**Hand-over after the visit to the laser-cell builder**

The customer builds cells that lay down and repair metal with a laser and powder. They want a floor-standing six-axis robot arm that carries the welding head, and expect to take 400 a year.

What they need:

- 60 kg on the tool flange, head included. The load's centre may lie 150 mm ahead of the flange and 180 mm off its axis.
- Reach of 2033 mm from the base's turning axis to the wrist centre.
- More than a full turn at the base, so that a seam can be closed all the way round.
- At least 90°/s on the three axes that carry the arm and 200°/s on the three in the wrist.
- Repeatability of ±0.1 mm.
- The load held at full stretch for as long as a job lasts, and held with the power off.
- No more than 708 kg with floor fixing and head. The foot with its sockets must stay inside a 1 m square on a concrete floor.

What it must fit:

- Tool flange to ISO 9409-1-100-6-M8.
- Their cabinet: six servo drives on a 600 V link, 24 V brake outputs and an RS-422 link. Its cables end in a 40-contact heavy-duty plug and a six-pin M23 plug.
- Their laser optics, a 62 mm square body with an M36 × 1.5 thread at the beam outlet, and their line scanner. Fibre, powder and argon at 1 bar and water at 4 bar come from overhead.

The cells are indoors, with fine metal dust in the air. A worn wrist must come off on site without stripping the arm, and the axes' zero positions must be recoverable there.

This is a middle-priced machine. Cost matters, but precision and uptime come first. Processes and suppliers are open.

---

Reach comes first. I put the shoulder 350 mm out from the base axis, make the link arm 850 long, and set the wrist centre 820 along and 145 above the elbow. Stretched out, that is 350 + 850 + √(820² + 145²) = 2033 mm.

**What the shoulder has to hold**

Axis 2 (A2) sees the worst static load. My mass estimates are 105 kg for the link arm, 112 for the forearm with its motors and 44 for the wrist, with centres at about 0.4, 0.75 and 1.6 m. The 60 kg sits at up to 2.05 m. That gives (42 + 84 + 70 + 123) × 9.81 = 3.1 kN m.

I weigh a counterbalance cylinder against a bigger drive. A cylinder taking half the moment on a 0.2 m lever must push with about 8 kN. The arm also swings 45° back past upright, where the load changes sign, so the cylinder would have to follow that. It adds pivots and seals that wear. I choose the drive alone: a 26 N m servomotor on a size 500 cycloidal reducer at 185:1. At 85 % efficiency it gives 26 × 185 × 0.85 = 4.1 kN m, rated 4.0. The brake holds 43 × 185 = 8.0 kN m. The price is a 57 kg reducer.

A1 carries no gravity torque, but its reducer's bearings carry the whole arm's tilting moment. I estimate 9.2 kN m with A2 at its peak while the base turns, so A1 gets a size 500 as well, which allows 11. Its 20 N m motor at 129:1 gives 2.2 kN m, rated 2.1. A3 needs about 0.9 kN m, and a size 160 reducer at 145:1 is rated 1.5.

**Keeping weight out of the wrist**

Three wrist motors weigh 8 kg each. At the wrist they would load A2 with 24 × 1.6 × 9.81 = 380 N m, against about 120 behind the elbow, and make the wrist bulky. I put them behind the elbow and send their motion forward through two nested tubes and a shaft. The cost is six mitre gears and four toothed belts. These all run ahead of the 100:1 and 80:1 strain wave reducers, so their play is divided by the ratio.

At A5 the load asks 60 × 9.81 × 0.367 = 216 N m, plus about 10 for the wrist's own weight. The drive is rated 260. A4 sees the same load and has the same rating. A6 needs 60 × 9.81 × 0.18 = 106 N m of its 200.

The innermost shaft is 15 mm thick and 684 long. Clamped at its coupling and free to tilt at its spline, it whirls at about 6100 rpm; with the coupling's give I expect 5300. It runs at up to 4400. There is only 1 mm between it and the 17 mm bore of the middle tube, so I want this run early on the first machine.

The fork turns in the A4 reducer's own crossed roller bearing and in a 120 × 150 ball bearing on its neck, so the two share the tilting moment.

**More than a turn, with a hard stop**

A fixed stop block costs its own width out of 360°. Instead, a dog under the column tips a lever on the base 11° to one side or the other, onto a buffer. This leaves 370° of controlled travel. The dog is S355 with a tapered shank and is meant to bend: 1.7 kJ over 40 mm is about 43 kN. A motor still driving at its 4.5 kN m peak adds up to 4.5 × 0.04 / 0.188 = 1.0 kJ, so the bend has to be worked out with both before release. Once bent, the dog is replaced together with the buffer.

On A5 a pin in the fork runs in a groove of the swing housing, with a buffer at each end. With the nozzle upright, the mast's hose clamp would meet the forearm at about −100°, and with A4 and A6 half a turn on at +100° too. I therefore end the controlled travel at ±95°, and the pin meets the buffers half a degree beyond.

**Castings, and what stays light**

At 400 a year, patterns for sand casting pay, and hollow shapes with wandering walls would need much welding otherwise. Base, column and link arm are ductile iron, because stiffness governs. The base trunk, about 340 across with a 15 mm wall, has a section modulus near 1.2 × 10⁶ mm³, so 9.2 kN m gives only 8 MPa. Aluminium of the same shape would bend more than twice as far.

Forearm, fork, swing housing and belt cover are A356, since every kilogram there loads A2. Walls are 15 mm in base and column, 12 in the link arm and 11 in the forearm. Most faces get 3 mm of machining stock. Shafts and pulleys are turned C45, and the link arm's hub covers and the guards round the trunk are laser-cut sheet.

The foot stands on three 25 mm plates with three M20 anchors each. Tilting pulls one plate with about 9.2 / 0.46 = 20 kN, or 7 kN an anchor. The connector box hangs on two cast posts behind the trunk.

**Cables and the head**

Six motor cables and six signal cables leave the box. Running them up the A1 axis would push the motor aside and need another gear stage, so they make a rolling loop of radius 215 round the trunk, inside sheet guards. Those for A3 to A6 then cross A2, follow the link arm's outer face and loop round A3. I expect bends down to about 68 mm on A1. That is tight, about 6 times the motor cables' 11 mm, and the loop is sensitive to its length, so the harness is a wear part to be inspected at each service. Uptime hangs on its life, which isn't shown: if the cable maker's limit is wider, the loop must be too. A converter board in the box reads all six resolvers and talks to the cabinet.

On the flange, an aluminium adapter and a 15 mm plate carry the optics. A mast on the plate takes the pull of the two hose packages from overhead, though not of the fibre. The nozzle is copper, with a brazed water jacket and three powder jets that meet 13 mm below its tip.

**Assembly and service**

Floor plates and base go down first, then the A1 reducer, the column, its two motors, the link arm and the forearm. The wrist is built on a bench. Its three splines, 24, 18 and 12 long, enter one after the other, and twelve M6 screws hold it.

For zeroing, each axis has a sprung pin that a probe pushes into a hardened notch on the neighbouring link. The A4 pin's cartridge must come out before the wrist does.

**Check against the brief**

- Payload: met on continuous torque. A2 uses 3.1 of 4.0 kN m, and A4 and A5 about 226 of 260 N m, the tightest axes.
- Reach: met, 2033 mm.
- Base turn: met, 370°.
- Speed: met. A2 is the slowest arm axis at 102°/s against 90 (17 rpm × 185 = 3145 of 3200 rpm). A5 is the slowest wrist axis at 245°/s against 200.
- Repeatability: to be tested. There are no encoders at the outputs, so the drives' lost motion has to be summed at the flange against ±0.1 mm. I also expect 60 kg at full stretch to sag the flange by about 2.3 mm, so paths must be taught under load.
- Holding: met, both on continuous torque and on the brakes: A2 needs 3.1 kN m and has 4.0 and 8.0.
- Mass: missed. The parts add up to about 771 kg against 708. The two size 500 reducers and the iron castings are the reason. I keep the reducers for their bearings, but the iron castings must lose 63 kg before release, and how far the 2.3 mm of sag then grows has to be worked out.
- Floor space: met, about 0.80 × 0.76 m in the 1 m square. The anchors' hold in the customer's concrete is still to be calculated.
- Flange, optics and scanner: met.
- Cabinet: the plugs fit. The motor and brake cores take 30 of the 40 contacts. The customer must still say whether the drives give A2 its 13.4 A, and 30 A at peak.
- Argon and water: piped from overhead, but the flow at 1 and 4 bar isn't worked out yet.
- Dust: to be tested. Outputs have lip seals, and the belts run in closed cases.
- Wrist exchange: met, by twelve screws and the A4 cartridge. Zero recovery: provided on all six axes, its accuracy to be tested.
- Cost: not costed; due before release, at 400 a year.

One limit remains. The buffers of A2 and A3 stop a slow overrun, not a full-speed crash; after one, they are replaced and the reducer is checked. Before release both axes need stops that catch the loaded arm at full speed, since an arm that breaks through them can hit someone. This need is missed: the energy that the stops must take up, and the force that this puts on their brackets, have to be worked out. The model has neither change yet: its iron castings are still 63 kg too heavy, and A2 and A3 still have only their buffers.

design.py (build123d, millimetres) builds the pieces and their assembly, and ends with product, the parts list, where each made piece names the folder of its shop programs. Its other words: bodies: what moves as one, the first standing still; joins: how the copies of a body hold; joints: a tree, each at 0 in the pose drawn; stops: copies that meet at the end of a range; couples: gears, screws, belts and cables; followers: pushed along until they touch; springs: their two ends; cables: drawn only; order: each copy with the way it comes from, and how far; show: about six seconds of the product at work; stands: false if it is held, hung or bolted down; mounted: what a wall, door or bench holds; pushed: stays until it is moved on; yearly: how many are made in a year; spec: the ratings, loads, sizes and flows of such a product; drives: what moves each axis; tools: tool points with their payload; harnesses: wires and cables with their ends, holds and runs, cut to length. Part 1 of 6:

FILE: design.py
"""Six-axis welding robot, 60 kg, reach 2033 mm, with a laser deposition head."""
import math
from bisect import bisect
from collections import namedtuple
from functools import cache
from itertools import accumulate

from build123d import *


# ---- Axes. Each link has x forward, y to the robot's left and z up, with the arm stretched out level.
A2_OUT, A2_UP, LINK, ELBOW_UP, FOREARM, FLANGE_X = 350, 815, 850, 145, 820, 170
POSE = {"A1": 27, "A2": -66, "A3": 123, "A4": -31, "A5": -61, "A6": 16}
RANGE = {"A1": (-185, 185), "A2": (-135, 35), "A3": (-120, 158), "A4": (-350, 350), "A5": (-95, 95), "A6": (-350, 350)}
SPEED = {"A1": 128, "A2": 102, "A3": 128, "A4": 260, "A5": 245, "A6": 322}
RATIO = {"A1": 129, "A2": 185, "A3": 145, "A4": 100, "A5": 100, "A6": 80}
STOCK, DRAFT = 3, 1.5  # machining stock and draft of the castings

PITCH = {3: 0.5, 4: 0.7, 5: 0.8, 6: 1, 8: 1.25, 10: 1.5, 12: 1.75, 16: 2, 20: 2.5}
CLEARANCE = {3: 3.4, 4: 4.5, 5: 5.5, 6: 6.6, 8: 9, 12: 13.5, 16: 17.5, 20: 22}
SLIP, SLIDE, MILLED_PLAY = 0.04, 0.02, 0.08  # play of a pilot and of a keyed hub; what a seat too large for the boring head gets more
SEAT, SNUG, PRESS, LARGE_PRESS = 0.01, 0.02, 0.05, 0.08  # grip of an inner ring or pin, of an outer ring or key, and of a press fit under and from 40 mm
FLOATING, BONDED = 0.01, 0.02  # play of an outer ring that slides into its seat: one that stands still (H6), and one that turns and is set in retaining compound
DOWEL_FLOAT = 0.5  # of the second dowel of a pair in its slot, toward the first and away from it
RING_GROOVE = (1.6, 2.8)  # depth and width for an O-ring of 2 mm cord

# ---- Bought drives. The motors have the IEC 60072 flanges FF215 and FF130, the cycloidal cases catalogue sizes; the strain wave units and the outputs' screw circles are to the maker's order
Reducer = namedtuple("Reducer", "d circle count screw body depth flange top out_z out_d out_circle out_screw out_thread bore")
RV500 = Reducer(325, 304, 24, 12, 284, 62, 30, 62, 75, 245, 200, 16, 33, 48)  # for A1, whose bearings take the arm's tilting moment, and for A2, which has no counterbalance
RV160 = Reducer(280, 260, 12, 12, 240, 40, 25, 52, 64, 204, 170, 12, 24, 48)
A1_UNIT, A1_OPENING = RV500._replace(out_circle=144), 100  # its carrier screws stand inside the motor's pilot, and so in the oil
WAVE32 = Reducer(142, 129, 12, 5, 118, 25, 12, 34, 40, 97, 78, 6, 13, 50)
OUT_COUNT, WAVE_BORE, WAVE_END, WAVE_CIRCLE = 12, 36, 28, 43  # the last three: hollow input shaft of a strain wave unit, with four M3 in each end
Motor = namedtuple("Motor", "side flange body length pilot opening circle screw shaft shaft_length key plug stator sockets")  # stator: bore and outside
MAIN_MOTOR = Motor(192, 14, 205, 258, 180, 124, 215, 12, 32, 58, 10, 23, (86, 138), ((-25, 102, 165), (0, 86, 232)))
SHOULDER_MOTOR = MAIN_MOTOR._replace(stator=(100, 160))  # for A2: the same frame with a larger stator and rotor
WRIST_MOTOR = Motor(126, 12, 160, 182, 110, 89, 130, 8, 19, 50, 6, 17, (57, 91), ((-18, 67, 122), (18, 67, 160)))
SOCKET_RISE, SOCKET_REACH, PLUG_LENGTH, END_BOSS = 22, 28, {23: 64, 17: 52}, 8
SPIGOT_L, MOTOR_CORD, MOTOR_RING_GAP = 4, 3, 2.3  # a main motor's spigot squeezes an O-ring on the floor of its pilot

# ---- Floor plates and base
PLATE_T, ANCHORS, PIN_D = 25, ((290, -185), (348, 0), (290, 185)), 16
FOOT_R, FOOT_T, LUG_R, LUG_W, BOLT_R, BOLT_ANGLE, BOLT_SEAT = 280, 42, 326, 124, 293, 7.5, 35
TRUNK_R, TRUNK_WALL, A1_SEAT, LOOP_R, LOOP_PAD, LOOP_ANGLES = 168, 15, 415, 215, (80, 474), (135, 140)
SHROUD_T, LOWER_SHROUD, UPPER_SHROUD = 2, (256, FOOT_T, 345, 58), (270, 328, 482, 445)  # inside radius, from, to, height of the screws
SEAMS, SEAM_GAP = (-65, -38), 0.1  # where the lower and the upper shroud part, and the degrees that each half stops short
HALF_SCREWS, SHROUD_NOTCH = ((6, 100, 174), (6, 35, 117, 174)), (35, 71, 142)  # from the seam; the notch for the harness with its height
SHROUD_SCREWS = [[seam + half + a for half in (0, 180) for a in angles] for seam, angles in zip(SEAMS, HALF_SCREWS)]
STRAP_T, STRAP_Z, STRAP_H, STRAP_HALF, STRAP_SCREW = 4, 336, 16, 4.5, 2.2  # the last two in degrees from the seam
POST_X, POST_Y, POST_H = -285, 100, 308
BOX, BOX_Z, BOX_WALL, BOX_FLOOR, GASKET_T, LID_T = (400, 250, 105), 185, 7, 8, 1.5, 4
BOX_BACK_STOCK = 4  # as cast, the floor feeds the bosses of the lid's screws
BOX_WINDOW, LID_WINDOW, POWER_AT, DATA_AT = (18, 74, 76, 56), (62, -35, 196, 112), (45, 78), (-130, -55)
BOARD, BOARD_AT, BOARD_Z, BOARD_HOLES = (170, 96, 1.6), (62, -40), 18, [(x, y) for x in (-80, 0, 80) for y in (-43, 43)]
RESOLVER_SOCKETS = [(26 * k - 65, -29) for k in range(6)]
CLAMP_L, CLAMPS = 30, {"large": (32, 52, 27), "small": (25, 44, 22), "hose": (46, 60, 30)}  # bore, screw spacing, height of the middle
# Drag stop of A1: a dog under the column tips a lever on the base from one buffer over to the other, which allows more than a full turn
# The dog is the weak link. At full speed it bends under 38 to 50 kN, takes up the arm's 1.7 kJ in 40 mm, and is then replaced with the buffer.
STOP_ANGLE, STOP_T, STOP_PIN = 220, 20, (16, 42)
LEVER_R, LEVER_Z, LEVER_L, LEVER_TIP, LEVER_PAD = 179, 110, 255, 28, (19, 192, 10)  # inner face, pivot, length, width; where a buffer meets its flank
DOG_R, DOG_Z, DOG_ROOT, DOG_TIP, DOG_SCREW, DOG_FOOT, DOG_DOWEL, RIB_DRAFT = 178, (330, 478), 46, 20, 48, 30, 12, 1.2

# ---- Mastering. At these angles the sprung pin of each gauge cartridge stands over a notch in the next link
MASTERING = {"A1": 0, "A2": -90, "A3": 90, "A4": 0, "A5": 0, "A6": 0}
GAUGE_REACH, SHORT_REACH, GAUGE_GAP, GAUGE_TRAVEL = 26, 12, 1, 4  # from a cartridge's seat to the notch; the pin's clearance and stroke
GAUGE_HOLDER, NOTCH_PIN = (20, 14, 16, 10), (8, 6, 1.5)  # thickness, height of the pin, screws to each side, foot; diameter, length, depth of the notch
A4_GAUGE, A6_GAUGE = (406, 21), (147, 30)  # along the link, and degrees below level

# ---- Column
DECK_R, DECK_Z, DECK_T, LIP_Z, POINTER_T, COLUMN_WALL = 310, 490, 12, 434, 8, 15
SHOULDER_R, COLUMN_LEFT, COLUMN_RIGHT, HUMP_Y, RECESS_R = 179, 155, -32, -158, 146
MOTOR_Y, A2_SEAT, A1_MOTOR_Z, WELL_R = 70, -70, 532, 136
POCKET_PADS, POCKET_PAD_Y, POCKET_HOLES_Z, LEAD_HOLE = (-10, -137), 180, (578, 642), (56, 648, 36)
BUMPER, BUMPER_AT, BUMPER_SCREWS = (58, 92, 20), (-190, 158, 604), ((6, -16), (6, 28))
DECK_CLAMP = (70, -222, 522)
LEAD_BORE, LEAD_LEAN, TIE_MOUNT = 16, 35, (30, 14, 9, 3)  # of the A2 leads' grommet; length, width, height and floor of a cable tie's mount

# ---- Link arm. Rows: along, across from and to, outward from and to, fullness outside and inside, parting.
LINK_PARTING, LINK_WALL = 205, 12
LINK_ROWS = [(x, -half, half, inner, outer, (3.5, 6), LINK_PARTING) for x, half, inner, outer in (
    (-186, 186, 96, 244), (10, 186, 96, 246), (130, 166, 104, 254), (250, 135, 122, 266), (360, 121, 140, 278),
    (500, 113, 160, 288), (650, 110, 170, 292), (760, 130, 166, 284), (845, 158, 160, 272), (1008, 158, 160, 266))]
LINK_HUBS = ((0, 186, 172, 248), (LINK, 158, 183, 272))  # place, radius, screw seat and cover seat
HUB_OPENING, HUB_FACE_D, HUB_COVER_D, HUB_COVER_T, HUB_COVER_CIRCLE = 236, 284, 272, 3, 256
LINK_CLAMPS = ((330, 290), (480, 290))
BUFFER_D, BUFFER_H = 36, 25
Stop = namedtuple("Stop", "radius cam_width cam_y buffer_y")
A2_STOP, A3_STOP, A3_POST = Stop(208, 92, -38, -53), Stop(182, 50, -102, -118), 64

# ---- Forearm. Rows: along, height from and to, across from and to, fullness, parting.
A3_SEAT, NOSE_R, NOSE_X, NOSE_BORE, REAR_X, A3_MOTOR_TURN, ARM_WALL = -95, 95, (390, 430), 150, -222, 25, 11
A3_FACE = MAIN_MOTOR.side + 12  # the milled square under the A3 motor
CENTRE_X = -280
ARM_ROWS = [(x, low, high, -half, half, n, 0) for x, low, high, half, n in (
    (-221, -72, 218, 74, 4), (-160, -98, 226, 79, 3.6), (-90, -136, 229, 82, 3.4), (0, -158, 230, 82, 3.4), (95, -150, 230, 82, 3.4),
    (175, -98, 231, 83, 3), (250, -8, 231, 85, 2.4), (305, 44, 232, 87, 2.1), (350, 53, 233, 89, 2), (400, 55, 235, 90, 2))]
BELT_REAR, LEFT_MOTOR_DIP, LOBE_Y, LOBE_CAP = 136, 10, 210, (-180, 117, 48)
ARM_PADS, ARM_PAD_Z, CABLE_IN, CABLE_OUT, ARM_CLIP = (178, -165), 244, (245, -88, 70), (228, 86, 70), (135, 86, 84)
BULKHEAD_X, REAR_BELTS_X, COUPLING_SCREW_X = -158, {"A5": -207, "A4": -189}, -217
BELT_TAKE_UP, SLIDING_SCREW = 1.5, 6  # the A4 and A5 motors slide so far each way on M6 screws in their 9 mm holes, to fit and tension their belts
RETAINER, RETAINER_CIRCLE = (56, 86, 4), 75  # bore, outside, thickness

# ---- Wrist, from the wrist centre
WRIST_R, WRIST_X, WRIST_WALL, WRIST_CIRCLE, NECK_R = 92, (-390, -334), 14, 169, 76
FORK_SEAT, NECK_BORE, NECK_CIRCLE, A4_SEAT, INPUT_D = -356, 80, 100, -428, 141  # the fork runs in a ball bearing on its neck and, 90 further back, in the A4 unit
WRIST_SCREWS = [first + 14 * k for first in (15, 213) for k in range(6)]  # where a key passes the fork
CROSS_X, PRONG_R, GAP_Y, PRONG_Y, PRONG_SEAT, CROTCH_X, CAP_Y, CAP_D = -255, 68, (-78, 92), 124, 112, -152, 80, 80
CASE_FLOOR, CASE_RIM, COVER_H, CASE_R, CASE_ROOM = -92, -124, 16, 54, 43
COVER_SEAT_D, COVER_SEAT_OUT = 12, 2  # the belt cover's screw seats stand this far outside their screws, clear of its hollow
FORK_ROWS = [(-341, -79, 79, -79, 79, 2, 0), (-320, -78, 78, -77, 77, 2, 0), (-256, -90, 79, -74, 74, 2.2, 0), (-195, -100, 84, -71, 71, 2.7, 0),
             (-130, -106, 114, -69, 69, 4, 0), (-70, -108, 124, -68, 68, 6, 0), (-5, -108, 124, -68, 68, 7, 0), (68, -108, 124, -68, 68, 7, 0)]
SWING_R, SWING_RIGHT, A5_SEAT, A6_SEAT = 71, -74, 52, 100
# Inside the wrist
MODULE, SMALL_MITRE, LARGE_MITRE = 2, (24, 9, 19, 34, 15), (36, 11, 36, 52, 26)  # teeth, face, bore from and to, hub radius
SPIRAL = 20  # at this spiral angle the thrust points away from the mesh both ways round
SHIMS = {12: (18, 1), 20: (28, 0.5), 40: (50, 1)}  # DIN 988, by bore: outside and nominal thickness; one behind each mitre sets its mounting distance
CIRCLIPS = {12: (11.5, 1, 2.1), 17: (16.2, 1, 2.3), 25: (23.9, 1.2, 3), 40: (37.5, 1.75, 4.4)}  # DIN 471, by shaft: groove, thickness, width
SPLINES = {"A4": (0.8, 48, 24), "A5": (1, 24, 18), "A6": (0.6, 18, 12)}  # module, teeth, length; they enter one after the other as the wrist goes on
IDLERS_X, IDLER_DROP, IDLER_THROW, CASE_BULGE = {"A6": -155, "A5": -100}, 15.6, 6, 17  # an idler's eccentric gives its belt 1.2 of slack or takes up 1.8
IDLER_BOSS, IDLER_FOOT = (32, 28), 24  # the A5 idler stands inside the A6 belt, which passes its cast boss by 5 at the least
IDLER_LIP, IDLER_CLIP = (38, 2), (44.5, 1.75, 4.1)  # an idler's bearing lies between a lip (bore, thickness) and a circlip to DIN 472 (groove, thickness, width)
A5_STOP_R, A5_GROOVE = 56, (20, 14)  # a pin in the right prong runs in a groove of the swing housing, with a buffer at each end
BELT_PITCH, BELT_W, PULLEY_TEETH, PULLEY_FACE, PULLEY_L, PULLEY_RIM, GROOVE_D, GROOVE_DEPTH, TIP_R = 8, 12, 26, 14.2, 16, 72, 5.2, 3.6, 0.8
PITCH_R = BELT_PITCH * PULLEY_TEETH / (2 * math.pi)
PULLEY_R = round(PITCH_R - 0.7, 1)
SET_SCREW, SET_SCREW_ANGLE = (4, 10), 90 + 7 * 360 / PULLEY_TEETH  # in the groove opposite the key
SHAFT_D, TUBE_D, TUBE_BORE, KEY, KEY_L, KEY_DEPTH = 12, 25, 17, 4, 12, 2.5
A4_TUBE_D, SLEEVE_D, INPUT_SHAFT_D, LONG_SHAFT_D = 40, 40, 17, 15  # the A6 shaft first whirls at 5300 to 5800 rpm, above its motor's top speed
CARTRIDGE_D, CARTRIDGE_L, CARTRIDGE_FLANGE, CARTRIDGE_CIRCLE = 62, 52, (84, 5), 72
WRIST_BELTS_Y = {"A6": 99, "A5": 117}
BEARINGS = {"6001": (12, 28, 8), "6005": (25, 47, 12), "6805": (25, 37, 7), "6903": (17, 30, 7), "6908": (40, 62, 12), "6812": (60, 78, 10), "6824": (120, 150, 16),
            "6905": (25, 42, 9), "HK1210": (12, 16, 10)}
SEALS = {"motor": (35, 52, 7), "sleeve": (40, 68, 7), "input": (17, 32, 7), "cartridge": (25, 52, 7), "needle": (12, 16, 3), "swing": (60, 80, 8)}
# Tool flange to ISO 9409-1-100-6-M8
FLANGE_D, FLANGE_CIRCLE, FLANGE_RECESS, FLANGE_DOWEL = 125, 100, 63, 8

# ---- Deposition head, from the wrist centre
ADAPTER_X, ADAPTER_D, BRACKET_T, OPTICS, OPTICS_Z, COLLIMATOR_Y = (157, 180, 212), (148, 120), 15, 62, (-36, 250), -57
HEAD_X = ADAPTER_X[2] + BRACKET_T + OPTICS / 2
HOLDER_L, NOZZLE_L, RING_Z, SCANNER_PLATE_T, SCANNER_SOCKETS = 124, 94, (-105, -85), 8, (100, 135)
MAST_Y, MAST_Z, TWIN_CLAMP, HOSE_D = (-72, -40), 415, (36, 18.5), 22.5  # the bracket's mast; spacing and height of the middle of its hose clamp to DIN 3015-3
TWIN_BORES = (19, 16)  # for the nozzle's hoses and for the cables
INJECTOR_LEAN, INJECTOR_Z, JET_D, STAND_OFF = 18, -40, 1.6, 13  # the three powder jets meet on the beam, this far below the tip
JACKET, WATER_WAY, WATER_TURN, GAS_TURN, GAS_Z = (30, 42, 24), (21, -18, -6), 10, 125, -90  # bore, outside, length; root, from, to; where the ports look


LEFT_MOTOR = (BELT_REAR * math.cos(math.radians(LEFT_MOTOR_DIP)), ELBOW_UP - BELT_REAR * math.sin(math.radians(LEFT_MOTOR_DIP)))
LOW_MOTOR = (0, ELBOW_UP - BELT_REAR)
COLUMN = Pos(0, 0, PLATE_T) * Rot(0, 0, 180)
BASE = COLUMN * Rot(0, 0, POSE["A1"])
LINK_ARM = COLUMN * Pos(A2_OUT, 0, A2_UP) * Rot(0, POSE["A2"], 0)
ARM = LINK_ARM * Pos(LINK, 0, 0) * Rot(0, POSE["A3"], 0)
WRIST = ARM * Pos(FOREARM, 0, ELBOW_UP)
FORK = WRIST * Rot(POSE["A4"], 0, 0)
SWING = FORK * Rot(0, POSE["A5"], 0)
HAND = SWING * Rot(POSE["A6"], 0, 0)
WAYS = {"+X": (1, 0, 0), "-X": (-1, 0, 0), "+Y": (0, 1, 0), "-Y": (0, -1, 0), "+Z": (0, 0, 1), "-Z": (0, 0, -1)}


def facing(way, x=0, y=0, z=0):
    """A frame at x, y, z whose z looks that way; its x is the link's x, or the link's y if it looks along x."""
    return Plane((x, y, z), x_dir=(0, 1, 0) if way[1] == "X" else (1, 0, 0), z_dir=WAYS[way]).location


def polar(r, angle):
    return r * math.cos(math.radians(angle)), r * math.sin(math.radians(angle))


def up(z):
    return Pos(0, 0, z)


# ======== Sculpted bodies ========
def section(x, y0, y1, z0, z1, n, mid, slope):
    """The outline across X at x: y0 to y1 wide at height mid, z0 to z1 high, of fullness n, drafted from mid."""
    y, half, halves = (y0 + y1) / 2, (y1 - y0) / 2, []
    for high, power in zip((z1 - mid, z0 - mid), n):
        lean = min(slope * abs(high), 0.6 * half)
        turns = [k * math.pi / 400 for k in range(401)]
        rise = [abs(math.sin(t)) ** (2 / power) if 0 < k < 400 else 0 for k, t in enumerate(turns)]
        fine = [Vector(x, y + (half - lean * r) * math.copysign(abs(math.cos(t)) ** (2 / power), math.cos(t)), mid + high * r) for t, r in zip(turns, rise)]
        run = [0, *accumulate((b - a).length for a, b in zip(fine, fine[1:]))]
        spots = [(bisect(run, s := run[-1] * k / 12) - 1, s) for k in range(1, 12)]
        points = [fine[0], *(fine[i] + (fine[i + 1] - fine[i]) * ((s - run[i]) / (run[i + 1] - run[i])) for i, s in spots), fine[-1]]
        ways = [Vector(0, -lean, way * high).normalized() * (run[-1] / 12) for way in (1, -1)]
        halves.append(Edge.make_spline(points, ways, parameters=list(range(13)), scale=False))
    return Wire(halves)


def barrel_end(row, depth, about):
    """Rows that close an end over depth as a barrel about "y" or "z", with rounded rims."""
    x, y0, y1, z0, z1, n, mid = row
    y, out = (y0 + y1) / 2, []
    for f in (0.12, 0.2, 0.3, 0.4, 0.5, 0.6, 0.7, 0.8, 0.87, 0.93, 0.97, 0.99, 1):
        fy, fz = (1 - (1 - f) ** 3 * 0.18, f) if about == "y" else (f, 1 - (1 - f) ** 4 * 1.3)
        out.append((x + depth * (1 - math.sqrt(1 - f * f)), y + (y0 - y) * fy, y + (y1 - y) * fy, mid + (z0 - mid) * fz, mid + (z1 - mid) * fz, n, mid))
    return out


def even(rows):
    """Rows at even steps, on curves that pass through the given ones and never overshoot them."""
    flat = [(*r[:5], *(r[5] if isinstance(r[5], tuple) else (r[5], r[5])), r[6]) for r in rows]
    steps = [math.hypot(b[0] - a[0], max(abs(v - u) for u, v in zip(a[1:5], b[1:5]))) for a, b in zip(flat, flat[1:])]
    rates = [[(v - u) / h for u, v in zip(a, b)] for a, b, h in zip(flat, flat[1:], steps)]
    slopes = [rates[0], *([2 * p * q / (p + q) if p * q > 0 else 0 for p, q in zip(a, b)] for a, b in zip(rates, rates[1:])), rates[-1]]
    out, count = [], min(max(round(sum(steps) / 20), 14), 36)
    for i in range(count):
        s, k = i * sum(steps) / (count - 1), 0
        while k < len(steps) - 1 and s > steps[k]:
            s, k = s - steps[k], k + 1
        t, h = s / steps[k], steps[k]
        r = [(1 + 2 * t) * (1 - t) ** 2 * a + t * (1 - t) ** 2 * h * p + t * t * (3 - 2 * t) * b + t * t * (t - 1) * h * q
             for a, b, p, q in zip(flat[k], flat[k + 1], slopes[k], slopes[k + 1])]
        out.append((*r[:5], (r[5], r[6]), r[7]))
    return out


def body(rows, wall=0, start=None, end=None, at=Plane.XY):
    """A smooth solid along X through the rows; with a wall, the room inside it."""
    rows = [(r[0], r[1] + wall, r[2] - wall, r[3] + wall, r[4] - wall, *r[5:]) for r in rows]
    if start:
        rows = barrel_end(rows[0], *start) + rows[1:]
    if end:
        rows = rows[:-1] + barrel_end(rows[-1], -end[0], end[1])[::-1]
    rows = even(rows)
    near = [(rows[max(k - 1, 0)], rows[min(k + 1, len(rows) - 1)]) for k in range(len(rows))]
    steep = [min(math.hypot(1, max(abs(b[1] - a[1]), abs(b[2] - a[2])) / (b[0] - a[0])), 4) for a, b in near]
    return Solid.make_loft([at * section(*r, math.tan(math.radians(DRAFT)) * s) for r, s in zip(rows, steep)])


def outline(corners):
    """A polygon through (u, v) or (u, v, corner radius)."""
    with BuildSketch() as sketch:
        with BuildLine():
            Polyline([c[:2] for c in corners], close=True)
        make_face()
        for u, v, radius in (c for c in corners if len(c) > 2):
            fillet(sketch.vertices().sort_by_distance((u, v, 0))[0], radius)
    face = sketch.face()
    return face if face.normal_at().Z > 0 else -face


def turned(profile, at=Location()):
    """A solid of revolution about the frame's z, through (radius, z) or (radius, z, corner radius)."""
    with BuildPart() as piece:
        revolve(Plane.XZ * outline(profile), Axis.Z)
    return at * piece.solid()


def rod(d, z0, z1, at=Location()):
    return at * up(min(z0, z1)) * Solid.make_cylinder(d / 2, abs(z1 - z0))


def pad(face, at, height, back=0, taper=DRAFT + 0.5, edge=0):
    """A drafted boss on the frame's plane, with a rounded top edge; with back, a second one on the other side."""
    def shrunk(z):
        return up(z) * face.outer_wire().offset_2d(-0.001 - abs(z) * math.tan(math.radians(taper)))
    with BuildPart() as piece:
        add(Solid.make_loft([shrunk(z) for z in ((-back, 0, height) if back else (0, height))], ruled=True))
        if edge:
            levels = piece.edges().group_by(Axis.Z)
            fillet(levels[-1] + (levels[0] if back else []), edge)
    return at * piece.solid()


def blended(shape, radius, mode=Mode.ADD):
    """Adds a shape to the part being built, with a fillet where the two meet."""
    add(shape, mode=mode)
    fillet(edges(Select.NEW), radius)


def oblong(width, height, radius):
    return outline([(u * width / 2, v * height / 2, radius) for u, v in ((-1, -1), (1, -1), (1, 1), (-1, 1))])


def wrapped(circles):
    """The outline of a band laid anticlockwise round circles (u, v, radius)."""
    def normal(a, b):
        return math.degrees(math.atan2(b[1] - a[1], b[0] - a[0]) - math.acos((a[2] - b[2]) / math.dist(a[:2], b[:2])))
    def on(c, angle):
        return Vector(*c[:2]) + Vector(*polar(c[2], angle))
    with BuildSketch() as sketch:
        with BuildLine():
            for before, c, after in zip(circles[-1:] + circles[:-1], circles, circles[1:] + circles[:1]):
                come, go = normal(before, c), normal(c, after)
                ThreePointArc(on(c, come), on(c, come + (go - come) % 360 / 2), on(c, go))
                Line(on(c, go), on(after, go))
        make_face()
    return sketch.face()


def block(x0, x1, y0, y1, z0, z1):
    return Solid.make_box(x1 - x0, y1 - y0, z1 - z0, Plane((x0, y0, z0)))


def circle_of(at, diameter, count, first=None):
    """Frames evenly spaced on a circle, half a step off the frame's x unless first is given."""
    first = 180 / count if first is None else first
    return [at * Pos(*polar(diameter / 2, first + 360 * k / count)) for k in range(count)]


def radial(r, angle, z):
    return Rot(0, 0, angle) * facing("+X", r, 0, z)


def about_y(face, y=0):
    """An outline placed so that its (u, v) are a link's (x, z)."""
    return facing("-Y", 0, y) * face


# ======== Machined features. Each stands on a frame whose z looks out of the metal. ========
POINT, JIG_POINT = (math.tan(math.radians(90 - angle / 2)) / 2 for angle in (140, 118))  # length of a drill's point, in diameters
Recess = namedtuple("Recess", "name at d depth above core lead boss", defaults=(0, STOCK + 1, 0, 0, 0))  # core: cast hole; boss: spigot left standing
Flat = namedtuple("Flat", "name at width height above", defaults=(STOCK + 1,))
Drilled = namedtuple("Drilled", "name at d depth above reamed sink point", defaults=(0, False, 0, POINT))
Tapped = namedtuple("Tapped", "name at d depth above pitch through", defaults=(0, 0, 0))  # through: depth of a tap drill that runs on
Arched = namedtuple("Arched", "name at radius half d depth")  # a groove with round ends, half degrees to each side of the frame's x
Channel = namedtuple("Channel", "name at length d depth")  # a straight one along the frame's x, its length between the centres of its ends
DowelSlot = namedtuple("DowelSlot", Channel._fields)  # the same, with both flanks finished to fit a pin


def tap_drill(hole):
    """Diameter and depth of the drill under a thread."""
    pitch = hole.pitch or PITCH[hole.d]
    return round(hole.d - pitch + 0.001, 1), hole.through or hole.depth + 3 * pitch


def removed(f):
    """The metal that a feature takes away."""
    if isinstance(f, Flat):
        return f.at * Solid.extrude(oblong(f.width, f.height, 10), (0, 0, f.above))
    if isinstance(f, Arched):
        with BuildPart() as groove:
            with BuildSketch(Plane.XY.offset(-f.depth)):
                SlotArc(Edge.make_three_point_arc(*[polar(f.radius, a) for a in (-f.half, 0, f.half)]), f.d)
            extrude(amount=f.depth + 1)
        return f.at * groove.part
    if isinstance(f, (Channel, DowelSlot)):
        with BuildPart() as groove:
            with BuildSketch(Plane.XY.offset(-f.depth)):
                SlotCenterToCenter(f.length, f.d)
            extrude(amount=f.depth + 1)
        return f.at * groove.part
    r = f.d / 2
    if isinstance(f, Recess):
        mouth = [(r, -f.lead), (r + f.lead, 0), (r + f.lead, f.above)] if f.lead else [(r, f.above)]
        return turned([(f.boss / 2, -f.depth), (r, -f.depth), *mouth, (f.boss / 2, f.above)], f.at)
    top = f.above + 0.01
    if isinstance(f, Drilled):
        mouth = [(r, r - f.sink / 2), (f.sink / 2 + top, top)] if f.sink else [(r, top)]
        return turned([(0, -f.depth - f.point * f.d), (r, -f.depth), *mouth, (0, top)], f.at)
    d, deep = tap_drill(f)
    return turned([(0, -deep - (POINT if f.d < 16 else JIG_POINT) * d), (d / 2, -deep), (d / 2, -f.depth), (r, -f.depth), (r, top), (0, top)], f.at)


def machine(features):
    """Cuts the features out of the part being built: faces and seats first, then holes."""
    for kinds in ((Flat, Recess), (Drilled, Tapped, Arched, Channel, DowelSlot)):
        if cuts := [removed(f) for f in features if isinstance(f, kinds)]:
            add(cuts, mode=Mode.SUBTRACT, clean=False)


def reducer_seat(name, at, unit, face_d, thread):
    core = unit.body - 2 * STOCK - 5
    return [Recess(f"{name} reducer face", at, face_d, core=core), Recess(f"{name} reducer seat", at, unit.body + MILLED_PLAY, unit.depth + 1, 0.5, core, 1),
            *[Tapped(f"{name} case threads", p, unit.screw, thread) for p in circle_of(at, unit.circle, unit.count)]]


def bearing_seat(name, play=-SNUG):
    """Diameter and depth of the seat for an outer ring."""
    return BEARINGS[name][1] + play, BEARINGS[name][2]


def motor_seat(name, at, motor, thread, through=0, sliding=False, opening=0):
    depth = SPIGOT_L + (1 if motor is WRIST_MOTOR else MOTOR_RING_GAP)
    return [Recess(f"{name} motor pilot", at, motor.pilot + (2 * BELT_TAKE_UP if sliding else MILLED_PLAY), depth, 0.5, (opening or motor.opening) - 2, 1),
            *[Tapped(f"{name} motor threads", p, SLIDING_SCREW if sliding else motor.screw, thread, through=through) for p in circle_of(at, motor.circle, 4)]]


def clamp_screws(at, size):
    return [at * Pos(0, side * CLAMPS[size][1] / 2) for side in (-1, 1)]


def clamp_threads(at, size, through=0):
    return [Tapped("clamp threads", p, 6, 13, through=through) for p in clamp_screws(at, size)]


def clamp_seat(at, size, through=0):
    return [Flat("clamp pad", at, CLAMP_L + 14, CLAMPS[size][1] + 26), *clamp_threads(at, size, through)]


def fixture_holes(places, depth):
    return [Drilled("fixture holes", at, CLEARANCE[6], depth) for at in places]


def dowel_seats(pair, d, thickness):
    """A reamed hole for the first dowel, and for the second a slot that points at the first: it only sets the angle"""
    first, second = (Vector(*p, thickness) for p in pair)
    return [Drilled("dowel holes", Pos(first), d + SLIDE, thickness + 2, reamed=True),
            DowelSlot("dowel slot", Plane(second, x_dir=first - second, z_dir=WAYS["+Z"]).location, 2 * DOWEL_FLOAT, d + SLIDE, thickness + 0.4)]


def clamp_pad(at, size, height):
    return pad(oblong(CLAMP_L + 8, CLAMPS[size][1] + 22, 8), at * up(-height), height + STOCK)


def port(name, at, d, pitch, through, above=STOCK + 1, face=0):
    """A spot face with a fine thread, for a screw plug."""
    return [Recess(f"{name} spot face", at, face or d + 8, above=above), Tapped(name, at, d, min(d, 15), pitch=pitch, through=through)]


def gauge_thread(at, through):
    return Tapped("gauge thread", at, 10, 11, pitch=1, through=through)


def gauge_seat(at, through, above=STOCK + 1):
    return [Recess("gauge spot face", at, 22, above=above), gauge_thread(at, through)]


def holder_screws(gauge, height=0):
    """A gauge holder stands on the -y side of its cartridge."""
    return [gauge * facing("+Y", side * GAUGE_HOLDER[2], height - GAUGE_HOLDER[1], -GAUGE_HOLDER[0] / 2) for side in (-1, 1)]


def holder_foot(gauge):
    return holder_screws(gauge)[0] * Pos(GAUGE_HOLDER[2], 0)


def holder_pad(gauge, height):
    spread = 2 * height * math.tan(math.radians(RIB_DRAFT))
    return pad(oblong(46 + spread, GAUGE_HOLDER[0] + spread, 5), holder_foot(gauge) * up(-height), height + STOCK, taper=RIB_DRAFT)


def holder_seat(gauge, above=STOCK + 1):
    return [Flat("gauge holder pad", holder_foot(gauge), 54, 30, above), *[Tapped("gauge holder threads", p, 5, 12) for p in holder_screws(gauge)]]


def notch_hole(at, depth=NOTCH_PIN[1] + 1):
    return Drilled("notch pin hole", at, NOTCH_PIN[0], depth, reamed=True)


def stop_faces(stop, angles):
    """The frames on which a joint's two buffers stand, half a degree beyond the travel of the cam."""
    return [Rot(0, angle + side / 2, 0) * facing("+Z" if side > 0 else "-Z", stop.radius, stop.buffer_y, -side * (stop.cam_width / 2 + BUFFER_H))
            * Rot(side * DRAFT, 0, 0) for angle, side in zip(angles, (-1, 1))]


def buffer_bracket(at, side, corners, behind):
    """A bracket whose drafted flank carries the buffer; its corners are (outward, back from the flank)."""
    rise = behind * math.tan(math.radians(DRAFT))
    return pad(outline([(u, side * (rise - v), *r) for u, v, *r in corners]), at * Rot(side * (90 - DRAFT), 0, 0) * up(-behind), behind + 17, taper=DRAFT)


# ======== Base ========
A1_AT = up(A1_SEAT)
FEET = [Rot(0, 0, 120 * k) for k in range(3)]
FOOT_BOLTS = [Pos(*polar(BOLT_R, side * BOLT_ANGLE)) for side in (-1, 1)]
FOOT_PIN = Pos(BOLT_R + 5, 0)
BASE_CLAMP = Rot(0, 0, LOOP_ANGLES[0]) * Pos(LOOP_R, 0, LOOP_PAD[0]) * Rot(0, 0, 90)
BOX_AT = facing("-X", POST_X, 0, BOX_Z)
BOX_SCREWS = [Pos(x, y) for x in (-POST_Y, POST_Y) for y in (-98, 98)]
BASE_PLUG = facing("-X", 1 - TRUNK_R, 0, A1_SEAT - RV500.depth - 10)  # sunk, so that the dog passes it
POST_TOPS = [Pos(POST_X + 13, y, POST_H + 10 - STOCK) for y in (POST_Y, -POST_Y)]  # for the notch post of A1, and for the outside earth bolt
LEVER_PIVOT = radial(LEVER_R, STOP_ANGLE, LEVER_Z)
LEVER_SWING = round(math.degrees(math.atan2(polar(DOG_R + STOP_T, RANGE["A1"][1] + 0.5 - 180)[1] + (DOG_TIP + LEVER_TIP) / 2, DOG_Z[0] - LEVER_Z)), 1)
A1_BUFFERS = [LEVER_PIVOT * Rot(0, 0, -side * LEVER_SWING) * Pos(side * LEVER_PAD[0], *LEVER_PAD[1:]) * Rot(0, 0, side * (LEVER_SWING - RIB_DRAFT))
              * facing("-X" if side > 0 else "+X", side * BUFFER_H) for side in (1, -1)]


@cache
def base_outside():
    with BuildSketch() as foot:
        Circle(FOOT_R)
        with PolarLocations(0, 3):
            add(outline([(200, -165), (LUG_R, -LUG_W / 2, 40), (LUG_R, LUG_W / 2, 40), (200, 165)]))
        add(outline([(-200, 170), (POST_X - 20, POST_Y + 32, 20), (POST_X - 20, -POST_Y - 32, 20), (-200, -170)]))
    rim = LOWER_SHROUD[0]
    with BuildPart() as base:
        add(pad(foot.face(), up(-STOCK), FOOT_T + STOCK, taper=3, edge=7))
        add(turned([(0, 20), (rim + 0.3, 20), (rim - 0.7, 72, 2), (rim - 16, 72, 4), (rim - 18, FOOT_T + 2, 6), (TRUNK_R + 10, FOOT_T + 2, 14),
                    (TRUNK_R, A1_SEAT + STOCK), (0, A1_SEAT + STOCK)]))
        add(pad(oblong(CLAMP_L + 10, 96, 8), BASE_CLAMP * Pos(0, 10, -45), 45))
        for y in (-POST_Y, POST_Y):  # posts for the connector box
            blended(pad(oblong(46, 42, 12), Pos(POST_X + 14, y, 20), POST_H - 10, taper=1.2), 4)
        add(pad(oblong(30, 36, 4), Rot(0, 0, STOP_ANGLE) * Pos(LEVER_R - 13.8, 0, 20), LEVER_Z + 5, taper=RIB_DRAFT, edge=2))  # boss of the stop lever's pivot
        for at, side in zip(A1_BUFFERS, (1, -1)):  # buttresses of the drag stop, low and ramped so that the harness glides past them
            _, y, z = (Rot(0, 0, -STOP_ANGLE) * at).position
            flank = y - side * (z - 20) * math.tan(math.radians(RIB_DRAFT))
            plan = outline([(u, flank + side * v, r) for u, v, r in ((110, 0, 10), (219, 0, 9), (200, 40, 26), (70, 80, 10))])
            blended(pad(plan, Rot(0, 0, STOP_ANGLE) * up(20), DOG_Z[0] - 28, taper=RIB_DRAFT, edge=3), 2.5)
    return base.part


@cache
def base_rooms():
    """The hollow of the trunk and the oil sump under the reducer"""
    inside, sump, bore = TRUNK_R - TRUNK_WALL, A1_SEAT - RV500.depth - 20, RV500.body / 2 - STOCK
    return [turned([(0, -10), (236, -10), (232, 22, 8), (inside + 10, 22, 25), (inside + 2, sump - TRUNK_WALL, 20), (0, sump - TRUNK_WALL)]),
            turned([(0, sump), (bore - 2, sump, 8), (bore, A1_SEAT + 10), (0, A1_SEAT + 10)])]


BASE_FEATURES = [
    *[Flat("foot", foot * facing("-Z", 282), 130, 420, 2 * STOCK + 1) for foot in FEET],
    *reducer_seat("A1", A1_AT, RV500, 2 * TRUNK_R + 8, 23),
    *[f for foot in FEET for bolt in FOOT_BOLTS for f in (Recess("bolt seat", foot * bolt * up(BOLT_SEAT), 44, above=FOOT_T - BOLT_SEAT + 1),
                                                          Drilled("bolt holes", foot * bolt * up(BOLT_SEAT), CLEARANCE[20], BOLT_SEAT + 1))],
    *[Drilled("pin holes", foot * FOOT_PIN * facing("-Z"), PIN_D + SLIP, FOOT_T + 3, reamed=True) for foot in FEET[:2]],
    *clamp_threads(BASE_CLAMP, "large"),
    *[Flat("box post", BOX_AT * Pos(y, 0), 64, BOX[1] + 16, 10) for y in (-POST_Y, POST_Y)],
    *[Tapped("box threads", BOX_AT * p, 8, 14) for p in BOX_SCREWS],
    *port("oil drain", BASE_PLUG, 16, 1.5, 35),
    Drilled("lever pivot hole", LEVER_PIVOT, STOP_PIN[0], 28, reamed=True), *[Tapped("buffer threads", at * facing("-Z", z=-38), 8, 41, through=43) for at in A1_BUFFERS],
    *[Recess("post top", at, 44) for at in POST_TOPS], Drilled("notch post hole", POST_TOPS[0], 12, 22, reamed=True), Tapped("earth thread", POST_TOPS[1], 8, 13),
    *[Tapped("shroud threads", radial(LOWER_SHROUD[0], a, LOWER_SHROUD[3]), 6, 11, through=20) for a in SHROUD_SCREWS[0]]]
BASE_FIXTURE = [*fixture_holes([Pos(*polar(208, a), FOOT_T + 3) for a in (0, 60, 120, 170, 270, 310)], 26),
                *fixture_holes([facing(way, side * (TRUNK_R + 38), y, z) for way, side in (("-X", -1), ("+X", 1)) for y in (0, 70) for z in (110, 200, 290)], 76)]


def make_base():
    with BuildPart() as base:
        add(base_outside())
        add(base_rooms(), mode=Mode.SUBTRACT)
        machine(BASE_FIXTURE + BASE_FEATURES)
    return base.part


# ======== Rotating column ========
SHOULDER = Pos(A2_OUT, 0, A2_UP)
A1_OUT = A1_SEAT + RV500.out_z
A1_MOTOR, A2_MOTOR, A2_AT = up(A1_MOTOR_Z), SHOULDER * facing("+Y", y=MOTOR_Y), SHOULDER * facing("-Y", y=A2_SEAT)
A1_SCREW_DROP = 22
A1_OUT_SCREWS = circle_of(up(A1_MOTOR_Z - A1_SCREW_DROP), A1_UNIT.out_circle, OUT_COUNT, 0)
A2_BUFFERS = [SHOULDER * at for at in stop_faces(A2_STOP, RANGE["A2"])]
UNDER_CLAMP = Rot(0, 0, LOOP_ANGLES[1]) * facing("-Z", LOOP_R, 0, LOOP_PAD[1]) * Rot(0, 0, -90)
OVER_CLAMP = Pos(*DECK_CLAMP) * Rot(0, 0, -20)
COLUMN_PLUGS = [SHOULDER * Pos(0, 28, SHOULDER_R - 5), A2_MOTOR * Pos(0, 118)]
FILLER_R, FILLER_ANGLE, OIL_WAY = 108, 180 / OUT_COUNT, (60, 10, 5)  # between two carrier screws
A1_FILLER = Pos(*polar(FILLER_R, FILLER_ANGLE), A1_MOTOR_Z)
COLUMN_GAUGE = Pos(POST_TOPS[0].position.X, POST_Y, DECK_Z + DECK_T)
LINK_NOTCHES = [facing("-X", -RV500.d / 2 - 12, A2_SEAT - GAUGE_HOLDER[1]) * Rot(0, 0, 90), facing("+Y", LINK - A3_STOP.radius, A3_STOP.cam_y + 1) * Rot(0, 0, 90)]

SHOULDER_GAUGE = SHOULDER * Rot(0, MASTERING["A2"], 0) * LINK_NOTCHES[0] * up(GAUGE_REACH)
DOG_SEAT = Rot(0, 0, STOP_ANGLE - 180) * facing("-Z", DOG_R + STOP_T / 2, 0, DOG_Z[1]) * Rot(0, 0, 90)
BUMPER_ON = facing("+Y", *BUMPER_AT)
LEAD_AT = facing("+Y", LEAD_HOLE[0], COLUMN_LEFT, LEAD_HOLE[1])


@cache
def column_outside():
    side = wrapped([(A2_OUT, A2_UP, SHOULDER_R), (160, 685, 205), (-160, 580, 80), (-170, 470, 78), (110, 470, 40)])
    hump = wrapped([(20, 580, 135), (-145, 565, 70), (-155, 470, 70), (100, 470, 70)])
    lip = UPPER_SHROUD[0] + STOCK
    with BuildPart() as column:
        add(pad(side, facing("-Y"), -COLUMN_RIGHT, back=COLUMN_LEFT, taper=3, edge=18))
        blended(pad(hump, facing("-Y"), -HUMP_Y, taper=4, edge=30), 14)
        split(bisect_by=Plane.XY.offset(DECK_Z + 8))
        blended(turned([(0, A1_OUT - 5), (140, A1_OUT - 5, 3), (146, DECK_Z + 6, 6), (lip - 15, DECK_Z, 6), (lip - 14, LIP_Z, 3), (lip, LIP_Z), (lip, DECK_Z, 4),
                        (DECK_R, DECK_Z, 4), (DECK_R, DECK_Z + DECK_T, 5), (0, DECK_Z + DECK_T + 18)], Rot(0, 0, 100)), 12)
        add(pad(outline([(280, -75), (346, 0, 8), (280, 45)]), Rot(0, 0, 156) * up(DECK_Z + 1), POINTER_T))  # pointer for the zero of A1
        add(turned([(0, -10), (174, -10), (172, STOCK - A2_SEAT), (0, STOCK - A2_SEAT)], SHOULDER * facing("-Y")))
        add(turned([(0, STOCK), (RECESS_R - 4, STOCK, 8), (RECESS_R, COLUMN_LEFT - MOTOR_Y - 3, 8), (RECESS_R + 8, COLUMN_LEFT - MOTOR_Y + 3),
                    (0, COLUMN_LEFT - MOTOR_Y + 3)], A2_MOTOR), mode=Mode.SUBTRACT)
        for x in POCKET_PADS:  # pads for the fork-lift pockets
            blended(pad(oblong(45, 115, 10), facing("+Y", x, 1, sum(POCKET_HOLES_Z) / 2), POCKET_PAD_Y + STOCK - 1, taper=1.2), 6)
        add(pad(oblong(44, 78, 9), BUMPER_ON * Pos(4, 6, -60), 60 + STOCK, taper=1.2))
        add([buffer_bracket(at, way, [(-90, 0), (24, 0, 6), (24, 25, 10), (-90, 52)], -A2_STOP.buffer_y) for at, way in zip(A2_BUFFERS, (-1, 1))])
        add(pad(oblong(66, 30, 6), facing("-Y", DECK_CLAMP[0], -130, DECK_CLAMP[2] - 10), 130, taper=1.1))  # rib for the conduit clamp
        add(clamp_pad(UNDER_CLAMP, "large", 24))
        add([pad(oblong(2 * DOG_SCREW + 28, STOP_T + 8, 6), DOG_SEAT * up(-22), 22 + STOCK), holder_pad(SHOULDER_GAUGE, -A2_SEAT)])
    return column.part


def motor_well():
    return Solid.extrude(up(A1_MOTOR_Z + 20) * wrapped([(0, 0, WELL_R), (-125, 0, 78)]), (0, 0, 420))


@cache
def column_rooms():
    """The hollow round the A1 motor with its mouth, the gear chamber of A2, and the conduit's slot in the deck."""
    side = wrapped([(260, 760, 130), (160, 688, 187), (-160, 580, 64), (-168, 480, 62), (100, 480, 30)])
    hump = wrapped([(20, 580, 120), (-145, 565, 55), (-155, 480, 55), (96, 480, 55)])
    with BuildPart() as room:
        add(pad(side, facing("-Y"), -COLUMN_RIGHT - COLUMN_WALL, back=COLUMN_LEFT - COLUMN_WALL, taper=3, edge=8))
        add(pad(hump, facing("-Y"), -HUMP_Y - COLUMN_WALL, taper=4, edge=16))
        split(bisect_by=Plane.XY.offset(DECK_Z + 24))
        add(rod(2 * (RECESS_R + COLUMN_WALL), -100, 200, SHOULDER * facing("+Y")), mode=Mode.SUBTRACT)
        add(motor_well())
        add(turned([(0, DECK_Z), (132, DECK_Z), (130, A1_MOTOR_Z - 2), (117, A1_MOTOR_Z - 2), (116, A1_MOTOR_Z + STOCK), (0, A1_MOTOR_Z + STOCK)]), mode=Mode.SUBTRACT)
        add(rod(A1_OPENING, 470, 560))
        extrude(Pos(-185, -5, 470) * oblong(56, 90, 27), amount=60)
    bore, pilot = RV500.body / 2 - STOCK, SHOULDER_MOTOR.opening / 2
    with BuildPart() as chamber:
        add(turned([(0, 10), (bore, 10), (bore - 1, -RV500.depth - 8), (bore + 8, -RV500.depth - 20), (bore + 6, -118, 10), (pilot, -118), (pilot, -150), (0, -150)], A2_AT))
        add([turned([(0, -37), (12, -37, 4), (14, -20), (0, -20)], p) for p in circle_of(A2_MOTOR, SHOULDER_MOTOR.circle, 4)], mode=Mode.SUBTRACT)  # keep the threads out of the oil
    slot = Solid.extrude(Rot(0, 0, 250) * Pos(226, 0, 470) * oblong(46, 124, 22), (0, 0, 50))
    return [room.part, chamber.part, slot]


COLUMN_FEATURES = [
    Recess("A1 carrier seat", facing("-Z", z=A1_OUT - 5), RV500.out_d + MILLED_PLAY, 5, 0.5, A1_OPENING - 2, 1),
    Channel("oil way", Rot(0, 0, FILLER_ANGLE) * facing("-Z", FILLER_R - OIL_WAY[0] / 2, 0, A1_OUT), *OIL_WAY),
    Recess("shroud register", facing("-Z", z=UPPER_SHROUD[2]), 2 * UPPER_SHROUD[0] + 40.4, 0, UPPER_SHROUD[2] - LIP_Z + 1, boss=2 * UPPER_SHROUD[0] - 0.1),
    *[Tapped("shroud threads", radial(UPPER_SHROUD[0], a, UPPER_SHROUD[3]), 6, 15, through=20) for a in SHROUD_SCREWS[1]],
    *clamp_seat(UNDER_CLAMP, "large"), *holder_seat(SHOULDER_GAUGE),
    Flat("dog pad", DOG_SEAT, 2 * DOG_SCREW + 34, STOP_T + 14), Drilled("dog dowel hole", DOG_SEAT, DOG_DOWEL, 17, reamed=True),
    *[Tapped("dog threads", DOG_SEAT * Pos(x, 0), 12, 23) for x in (-DOG_SCREW, DOG_SCREW)],
    Recess("A1 motor face", A1_MOTOR, 236, core=A1_OPENING - 2), *motor_seat("A1", A1_MOTOR, MAIN_MOTOR, 24, opening=A1_OPENING),
    Tapped("oil filler", A1_FILLER, 10, 11, pitch=1, through=39),
    *[f for p in A1_OUT_SCREWS for f in (Recess("carrier screw seats", p, 26, above=A1_SCREW_DROP - SPIGOT_L), Drilled("carrier screw holes", p, CLEARANCE[16], 22))],
    *clamp_seat(OVER_CLAMP, "small"), *gauge_seat(COLUMN_GAUGE, 16), *port("oil filler", COLUMN_PLUGS[0], 16, 1.5, 34, 6),
    Flat("tooling flat", SHOULDER * up(SHOULDER_R - 1.5), 70, 80, 2),
    *reducer_seat("A2", A2_AT, RV500, 352, 23),
    Recess("A2 motor face", A2_MOTOR, 264, core=110), *motor_seat("A2", A2_MOTOR, SHOULDER_MOTOR, 24),
    Tapped("oil drain", COLUMN_PLUGS[1], 16, 15, pitch=1.5, through=25),
    *[Flat("pocket pad", facing("+Y", x, POCKET_PAD_Y, sum(POCKET_HOLES_Z) / 2), 48, 120) for x in POCKET_PADS],
    *[Tapped("pocket threads", facing("+Y", x, POCKET_PAD_Y, z), 16, 24) for x in POCKET_PADS for z in POCKET_HOLES_Z],
    Recess("hole for the A2 leads", LEAD_AT, LEAD_HOLE[2], COLUMN_WALL + 1, 0.5, 0, 1),
    Flat("bumper pad", BUMPER_ON * Pos(-2, 0), BUMPER[0] + 8, BUMPER[1] + 16), *[Tapped("bumper threads", BUMPER_ON * Pos(*p), 6, 11) for p in BUMPER_SCREWS],
    *[Tapped("buffer threads", at, 8, 14, 1) for at in A2_BUFFERS]]
COLUMN_FIXTURE = [*fixture_holes([Pos(*polar(248, a), DECK_Z + 18) for a in (199, 302, 318, 334)], 22),
                  *fixture_holes([facing(way, x, side * math.sqrt((UPPER_SHROUD[0] + 6) ** 2 - x ** 2), 462) for way, side in (("-Y", -1), ("+Y", 1)) for x in (-110, -40, 40, 110)], 30)]


def make_column():
    with BuildPart() as column:
        add(column_outside())
        add(column_rooms(), mode=Mode.SUBTRACT)
        machine(COLUMN_FIXTURE + COLUMN_FEATURES)
    return column.part


# ======== Link arm ========
HUB_UNITS = ((RV500, A2_SEAT), (RV160, A3_SEAT))
HUB_SCREWS = [circle_of(facing("-Y", x, -seat), unit.out_circle, OUT_COUNT) for (x, _, seat, _), (unit, _) in zip(LINK_HUBS, HUB_UNITS)]
HUB_COVERS = [facing("-Y", x, -cover) for x, _, _, cover in LINK_HUBS]
LINK_CLAMP_AT = [facing("-Y", x, -y) for x, y in LINK_CLAMPS]


@cache
def link_outside():
    with BuildPart() as link:
        add(body(LINK_ROWS, at=Plane.XZ, start=(LINK_HUBS[0][1], "z"), end=(LINK_HUBS[1][1], "z")))
        for stop, x, length in ((A2_STOP, A2_STOP.radius + 4, 56), (A3_STOP, LINK - A3_STOP.radius, 44)):  # stop cams
            blended(pad(oblong(length + 6, stop.cam_width + 6, 22), facing("+Y", x, -185), 185 + stop.cam_y, edge=12), 10)
        add([clamp_pad(at, "small", height) for at, height in zip(LINK_CLAMP_AT, (24, 12))])
        for (x, _, _, cover), (unit, seat) in zip(LINK_HUBS, HUB_UNITS):
            r, at, floor = unit.d / 2, facing("-Y", x), unit.out_z - seat - 5
            add(turned([(0, 4 - seat), (r + 11, 4 - seat, 3), (r + 14, LINK_PARTING - 6), (0, LINK_PARTING - 6)], at))  # skirt over the reducer
            add(turned([(0, LINK_PARTING + 5), (HUB_COVER_D / 2 + 4, LINK_PARTING + 5), (HUB_COVER_D / 2 + 2, cover + STOCK), (0, cover + STOCK)], at))
            add(turned([(0, -seat), (r + 4, -seat), (r + 2, floor, 8), (0, floor)], at), mode=Mode.SUBTRACT)
    return link.part


@cache
def link_rooms():
    """The hollow from hub to hub, open under both covers, with a full wall under their seats"""
    rows = [(r[0] + LINK_WALL * ((r is LINK_ROWS[0]) - (r is LINK_ROWS[-1])), *r[1:]) for r in LINK_ROWS]
    with BuildPart() as room:
        add(body(rows, LINK_WALL, (LINK_HUBS[0][1] - LINK_WALL, "z"), (LINK_HUBS[1][1] - LINK_WALL, "z"), Plane.XZ))
        for x, radius, seat, cover in LINK_HUBS:
            add(turned([(0, 60), (radius - 2, 60), (radius - 5, seat + STOCK), (0, seat + STOCK)], facing("-Y", x)), mode=Mode.SUBTRACT)
            add(turned([(0, -LINK_WALL), (HUB_FACE_D / 2 + 4, -LINK_WALL, 6), (HUB_FACE_D / 2 + 34, LINK_WALL), (0, LINK_WALL)], facing("-Y", x, -cover)), mode=Mode.SUBTRACT)
            add(rod(HUB_OPENING, LINK_PARTING + 2, cover + 10, facing("-Y", x)))
    return [room.part]


LINK_FEATURES = [
    *[Recess("carrier seat", facing("+Y", x, seat - unit.out_z + 5), unit.out_d + MILLED_PLAY, 5, 0.5, 0, 1) for (x, *_), (unit, seat) in zip(LINK_HUBS, HUB_UNITS)],
    *[Recess("cover face", at, HUB_FACE_D, above=above, core=HUB_OPENING - 6) for at, above in zip(HUB_COVERS, (12, 19))],
    *[Tapped("cover threads", p, 5, 26, through=30) for at in HUB_COVERS for p in circle_of(at, HUB_COVER_CIRCLE, 6)],
    *[f for places, (unit, _) in zip(HUB_SCREWS, HUB_UNITS) for p in places
      for f in (Recess("carrier screw seats", p, unit.out_screw + 12), Drilled("carrier screw holes", p, CLEARANCE[unit.out_screw], 28))],
    *[f for at in LINK_CLAMP_AT for f in clamp_seat(at, "small", 36)], *[notch_hole(at, 10) for at in LINK_NOTCHES]]
LINK_FIXTURE = fixture_holes([facing(way, x, y, side * z) for way, x, y, z in (("+Y", 140, -138, 60), ("-Y", 140, -258, 60), ("+Y", LINK, -152, 110)) for side in (-1, 1)], 42)


def make_link_arm():
    with BuildPart() as link:
        add(link_outside())
        add(link_rooms(), mode=Mode.SUBTRACT)
        machine(LINK_FIXTURE + LINK_FEATURES)
    return link.part


# ======== Forearm ========
A3_AT, A3_MOTOR = facing("-Y", y=A3_SEAT), facing("+Y", y=MOTOR_Y) * Rot(0, 0, 180 + A3_MOTOR_TURN)
REAR_MOTORS = {"A4": facing("-X", REAR_X, *LOW_MOTOR) * Rot(0, 0, 90), "A5": facing("-X", REAR_X, *LEFT_MOTOR) * Rot(0, 0, 180),
               "A6": facing("-X", CENTRE_X, 0, ELBOW_UP)}
NOSE = facing("+X", NOSE_X[1], 0, ELBOW_UP)
A3_BUFFERS = stop_faces(A3_STOP, [180 - angle for angle in RANGE["A3"][::-1]])
ELBOW_GAUGE = Rot(0, -MASTERING["A3"], 0) * Pos(-LINK, 0) * LINK_NOTCHES[1] * up(GAUGE_REACH)
NOSE_GAUGE = NOSE * radial(INPUT_D / 2 + GAUGE_REACH, -A4_GAUGE[1], A4_GAUGE[0] - NOSE_X[1])
JACK_EYE = facing("+Y", REAR_X, LOBE_Y + 6, LOBE_CAP[1] - 3)  # takes the tool that draws the A5 motor outward
ARM_PLUG, LIFTING_LUG = facing("+Y", 152, 52, -98), (176, -132)
A3_PLUGS = [facing("-Z", x, -54, -135) for x in (-45, 45)]
RETAINER_SCREWS = circle_of(facing("-X", BULKHEAD_X, 0, ELBOW_UP), RETAINER_CIRCLE, 3, 90)
CLIP_AT = facing("+Y", *ARM_CLIP) * Rot(0, 0, 18)
HOSE_CLAMP = facing("-Y", 232, -87, 166) * Rot(0, 0, 20)


def belt_lobe():
    def side(y, top, low, nose):
        return about_y(outline([(REAR_X - 28, top, 8), (REAR_X - 28, low, 8), (-166, low, 24), (-106 - y / 14, 140, 50), (nose, top - 4, 14)]), y).outer_wire()
    return Solid.make_loft([side(30, 214, 40, 60), side(LOBE_Y, 197, 47, -48)], ruled=True)


def on_skin(shape, near):
    """The frame on a shape's skin nearest to a point, with its x square to the link's y."""
    face = min(shape.faces(), key=lambda f: f.distance_to(near))
    foot = face.closest_points(near)[0]
    return Plane(foot, x_dir=Vector(0, 1, 0).cross(face.normal_at(foot)), z_dir=face.normal_at(foot)).location


LOBE_TIE = on_skin(belt_lobe(), (-143, 130, 80))
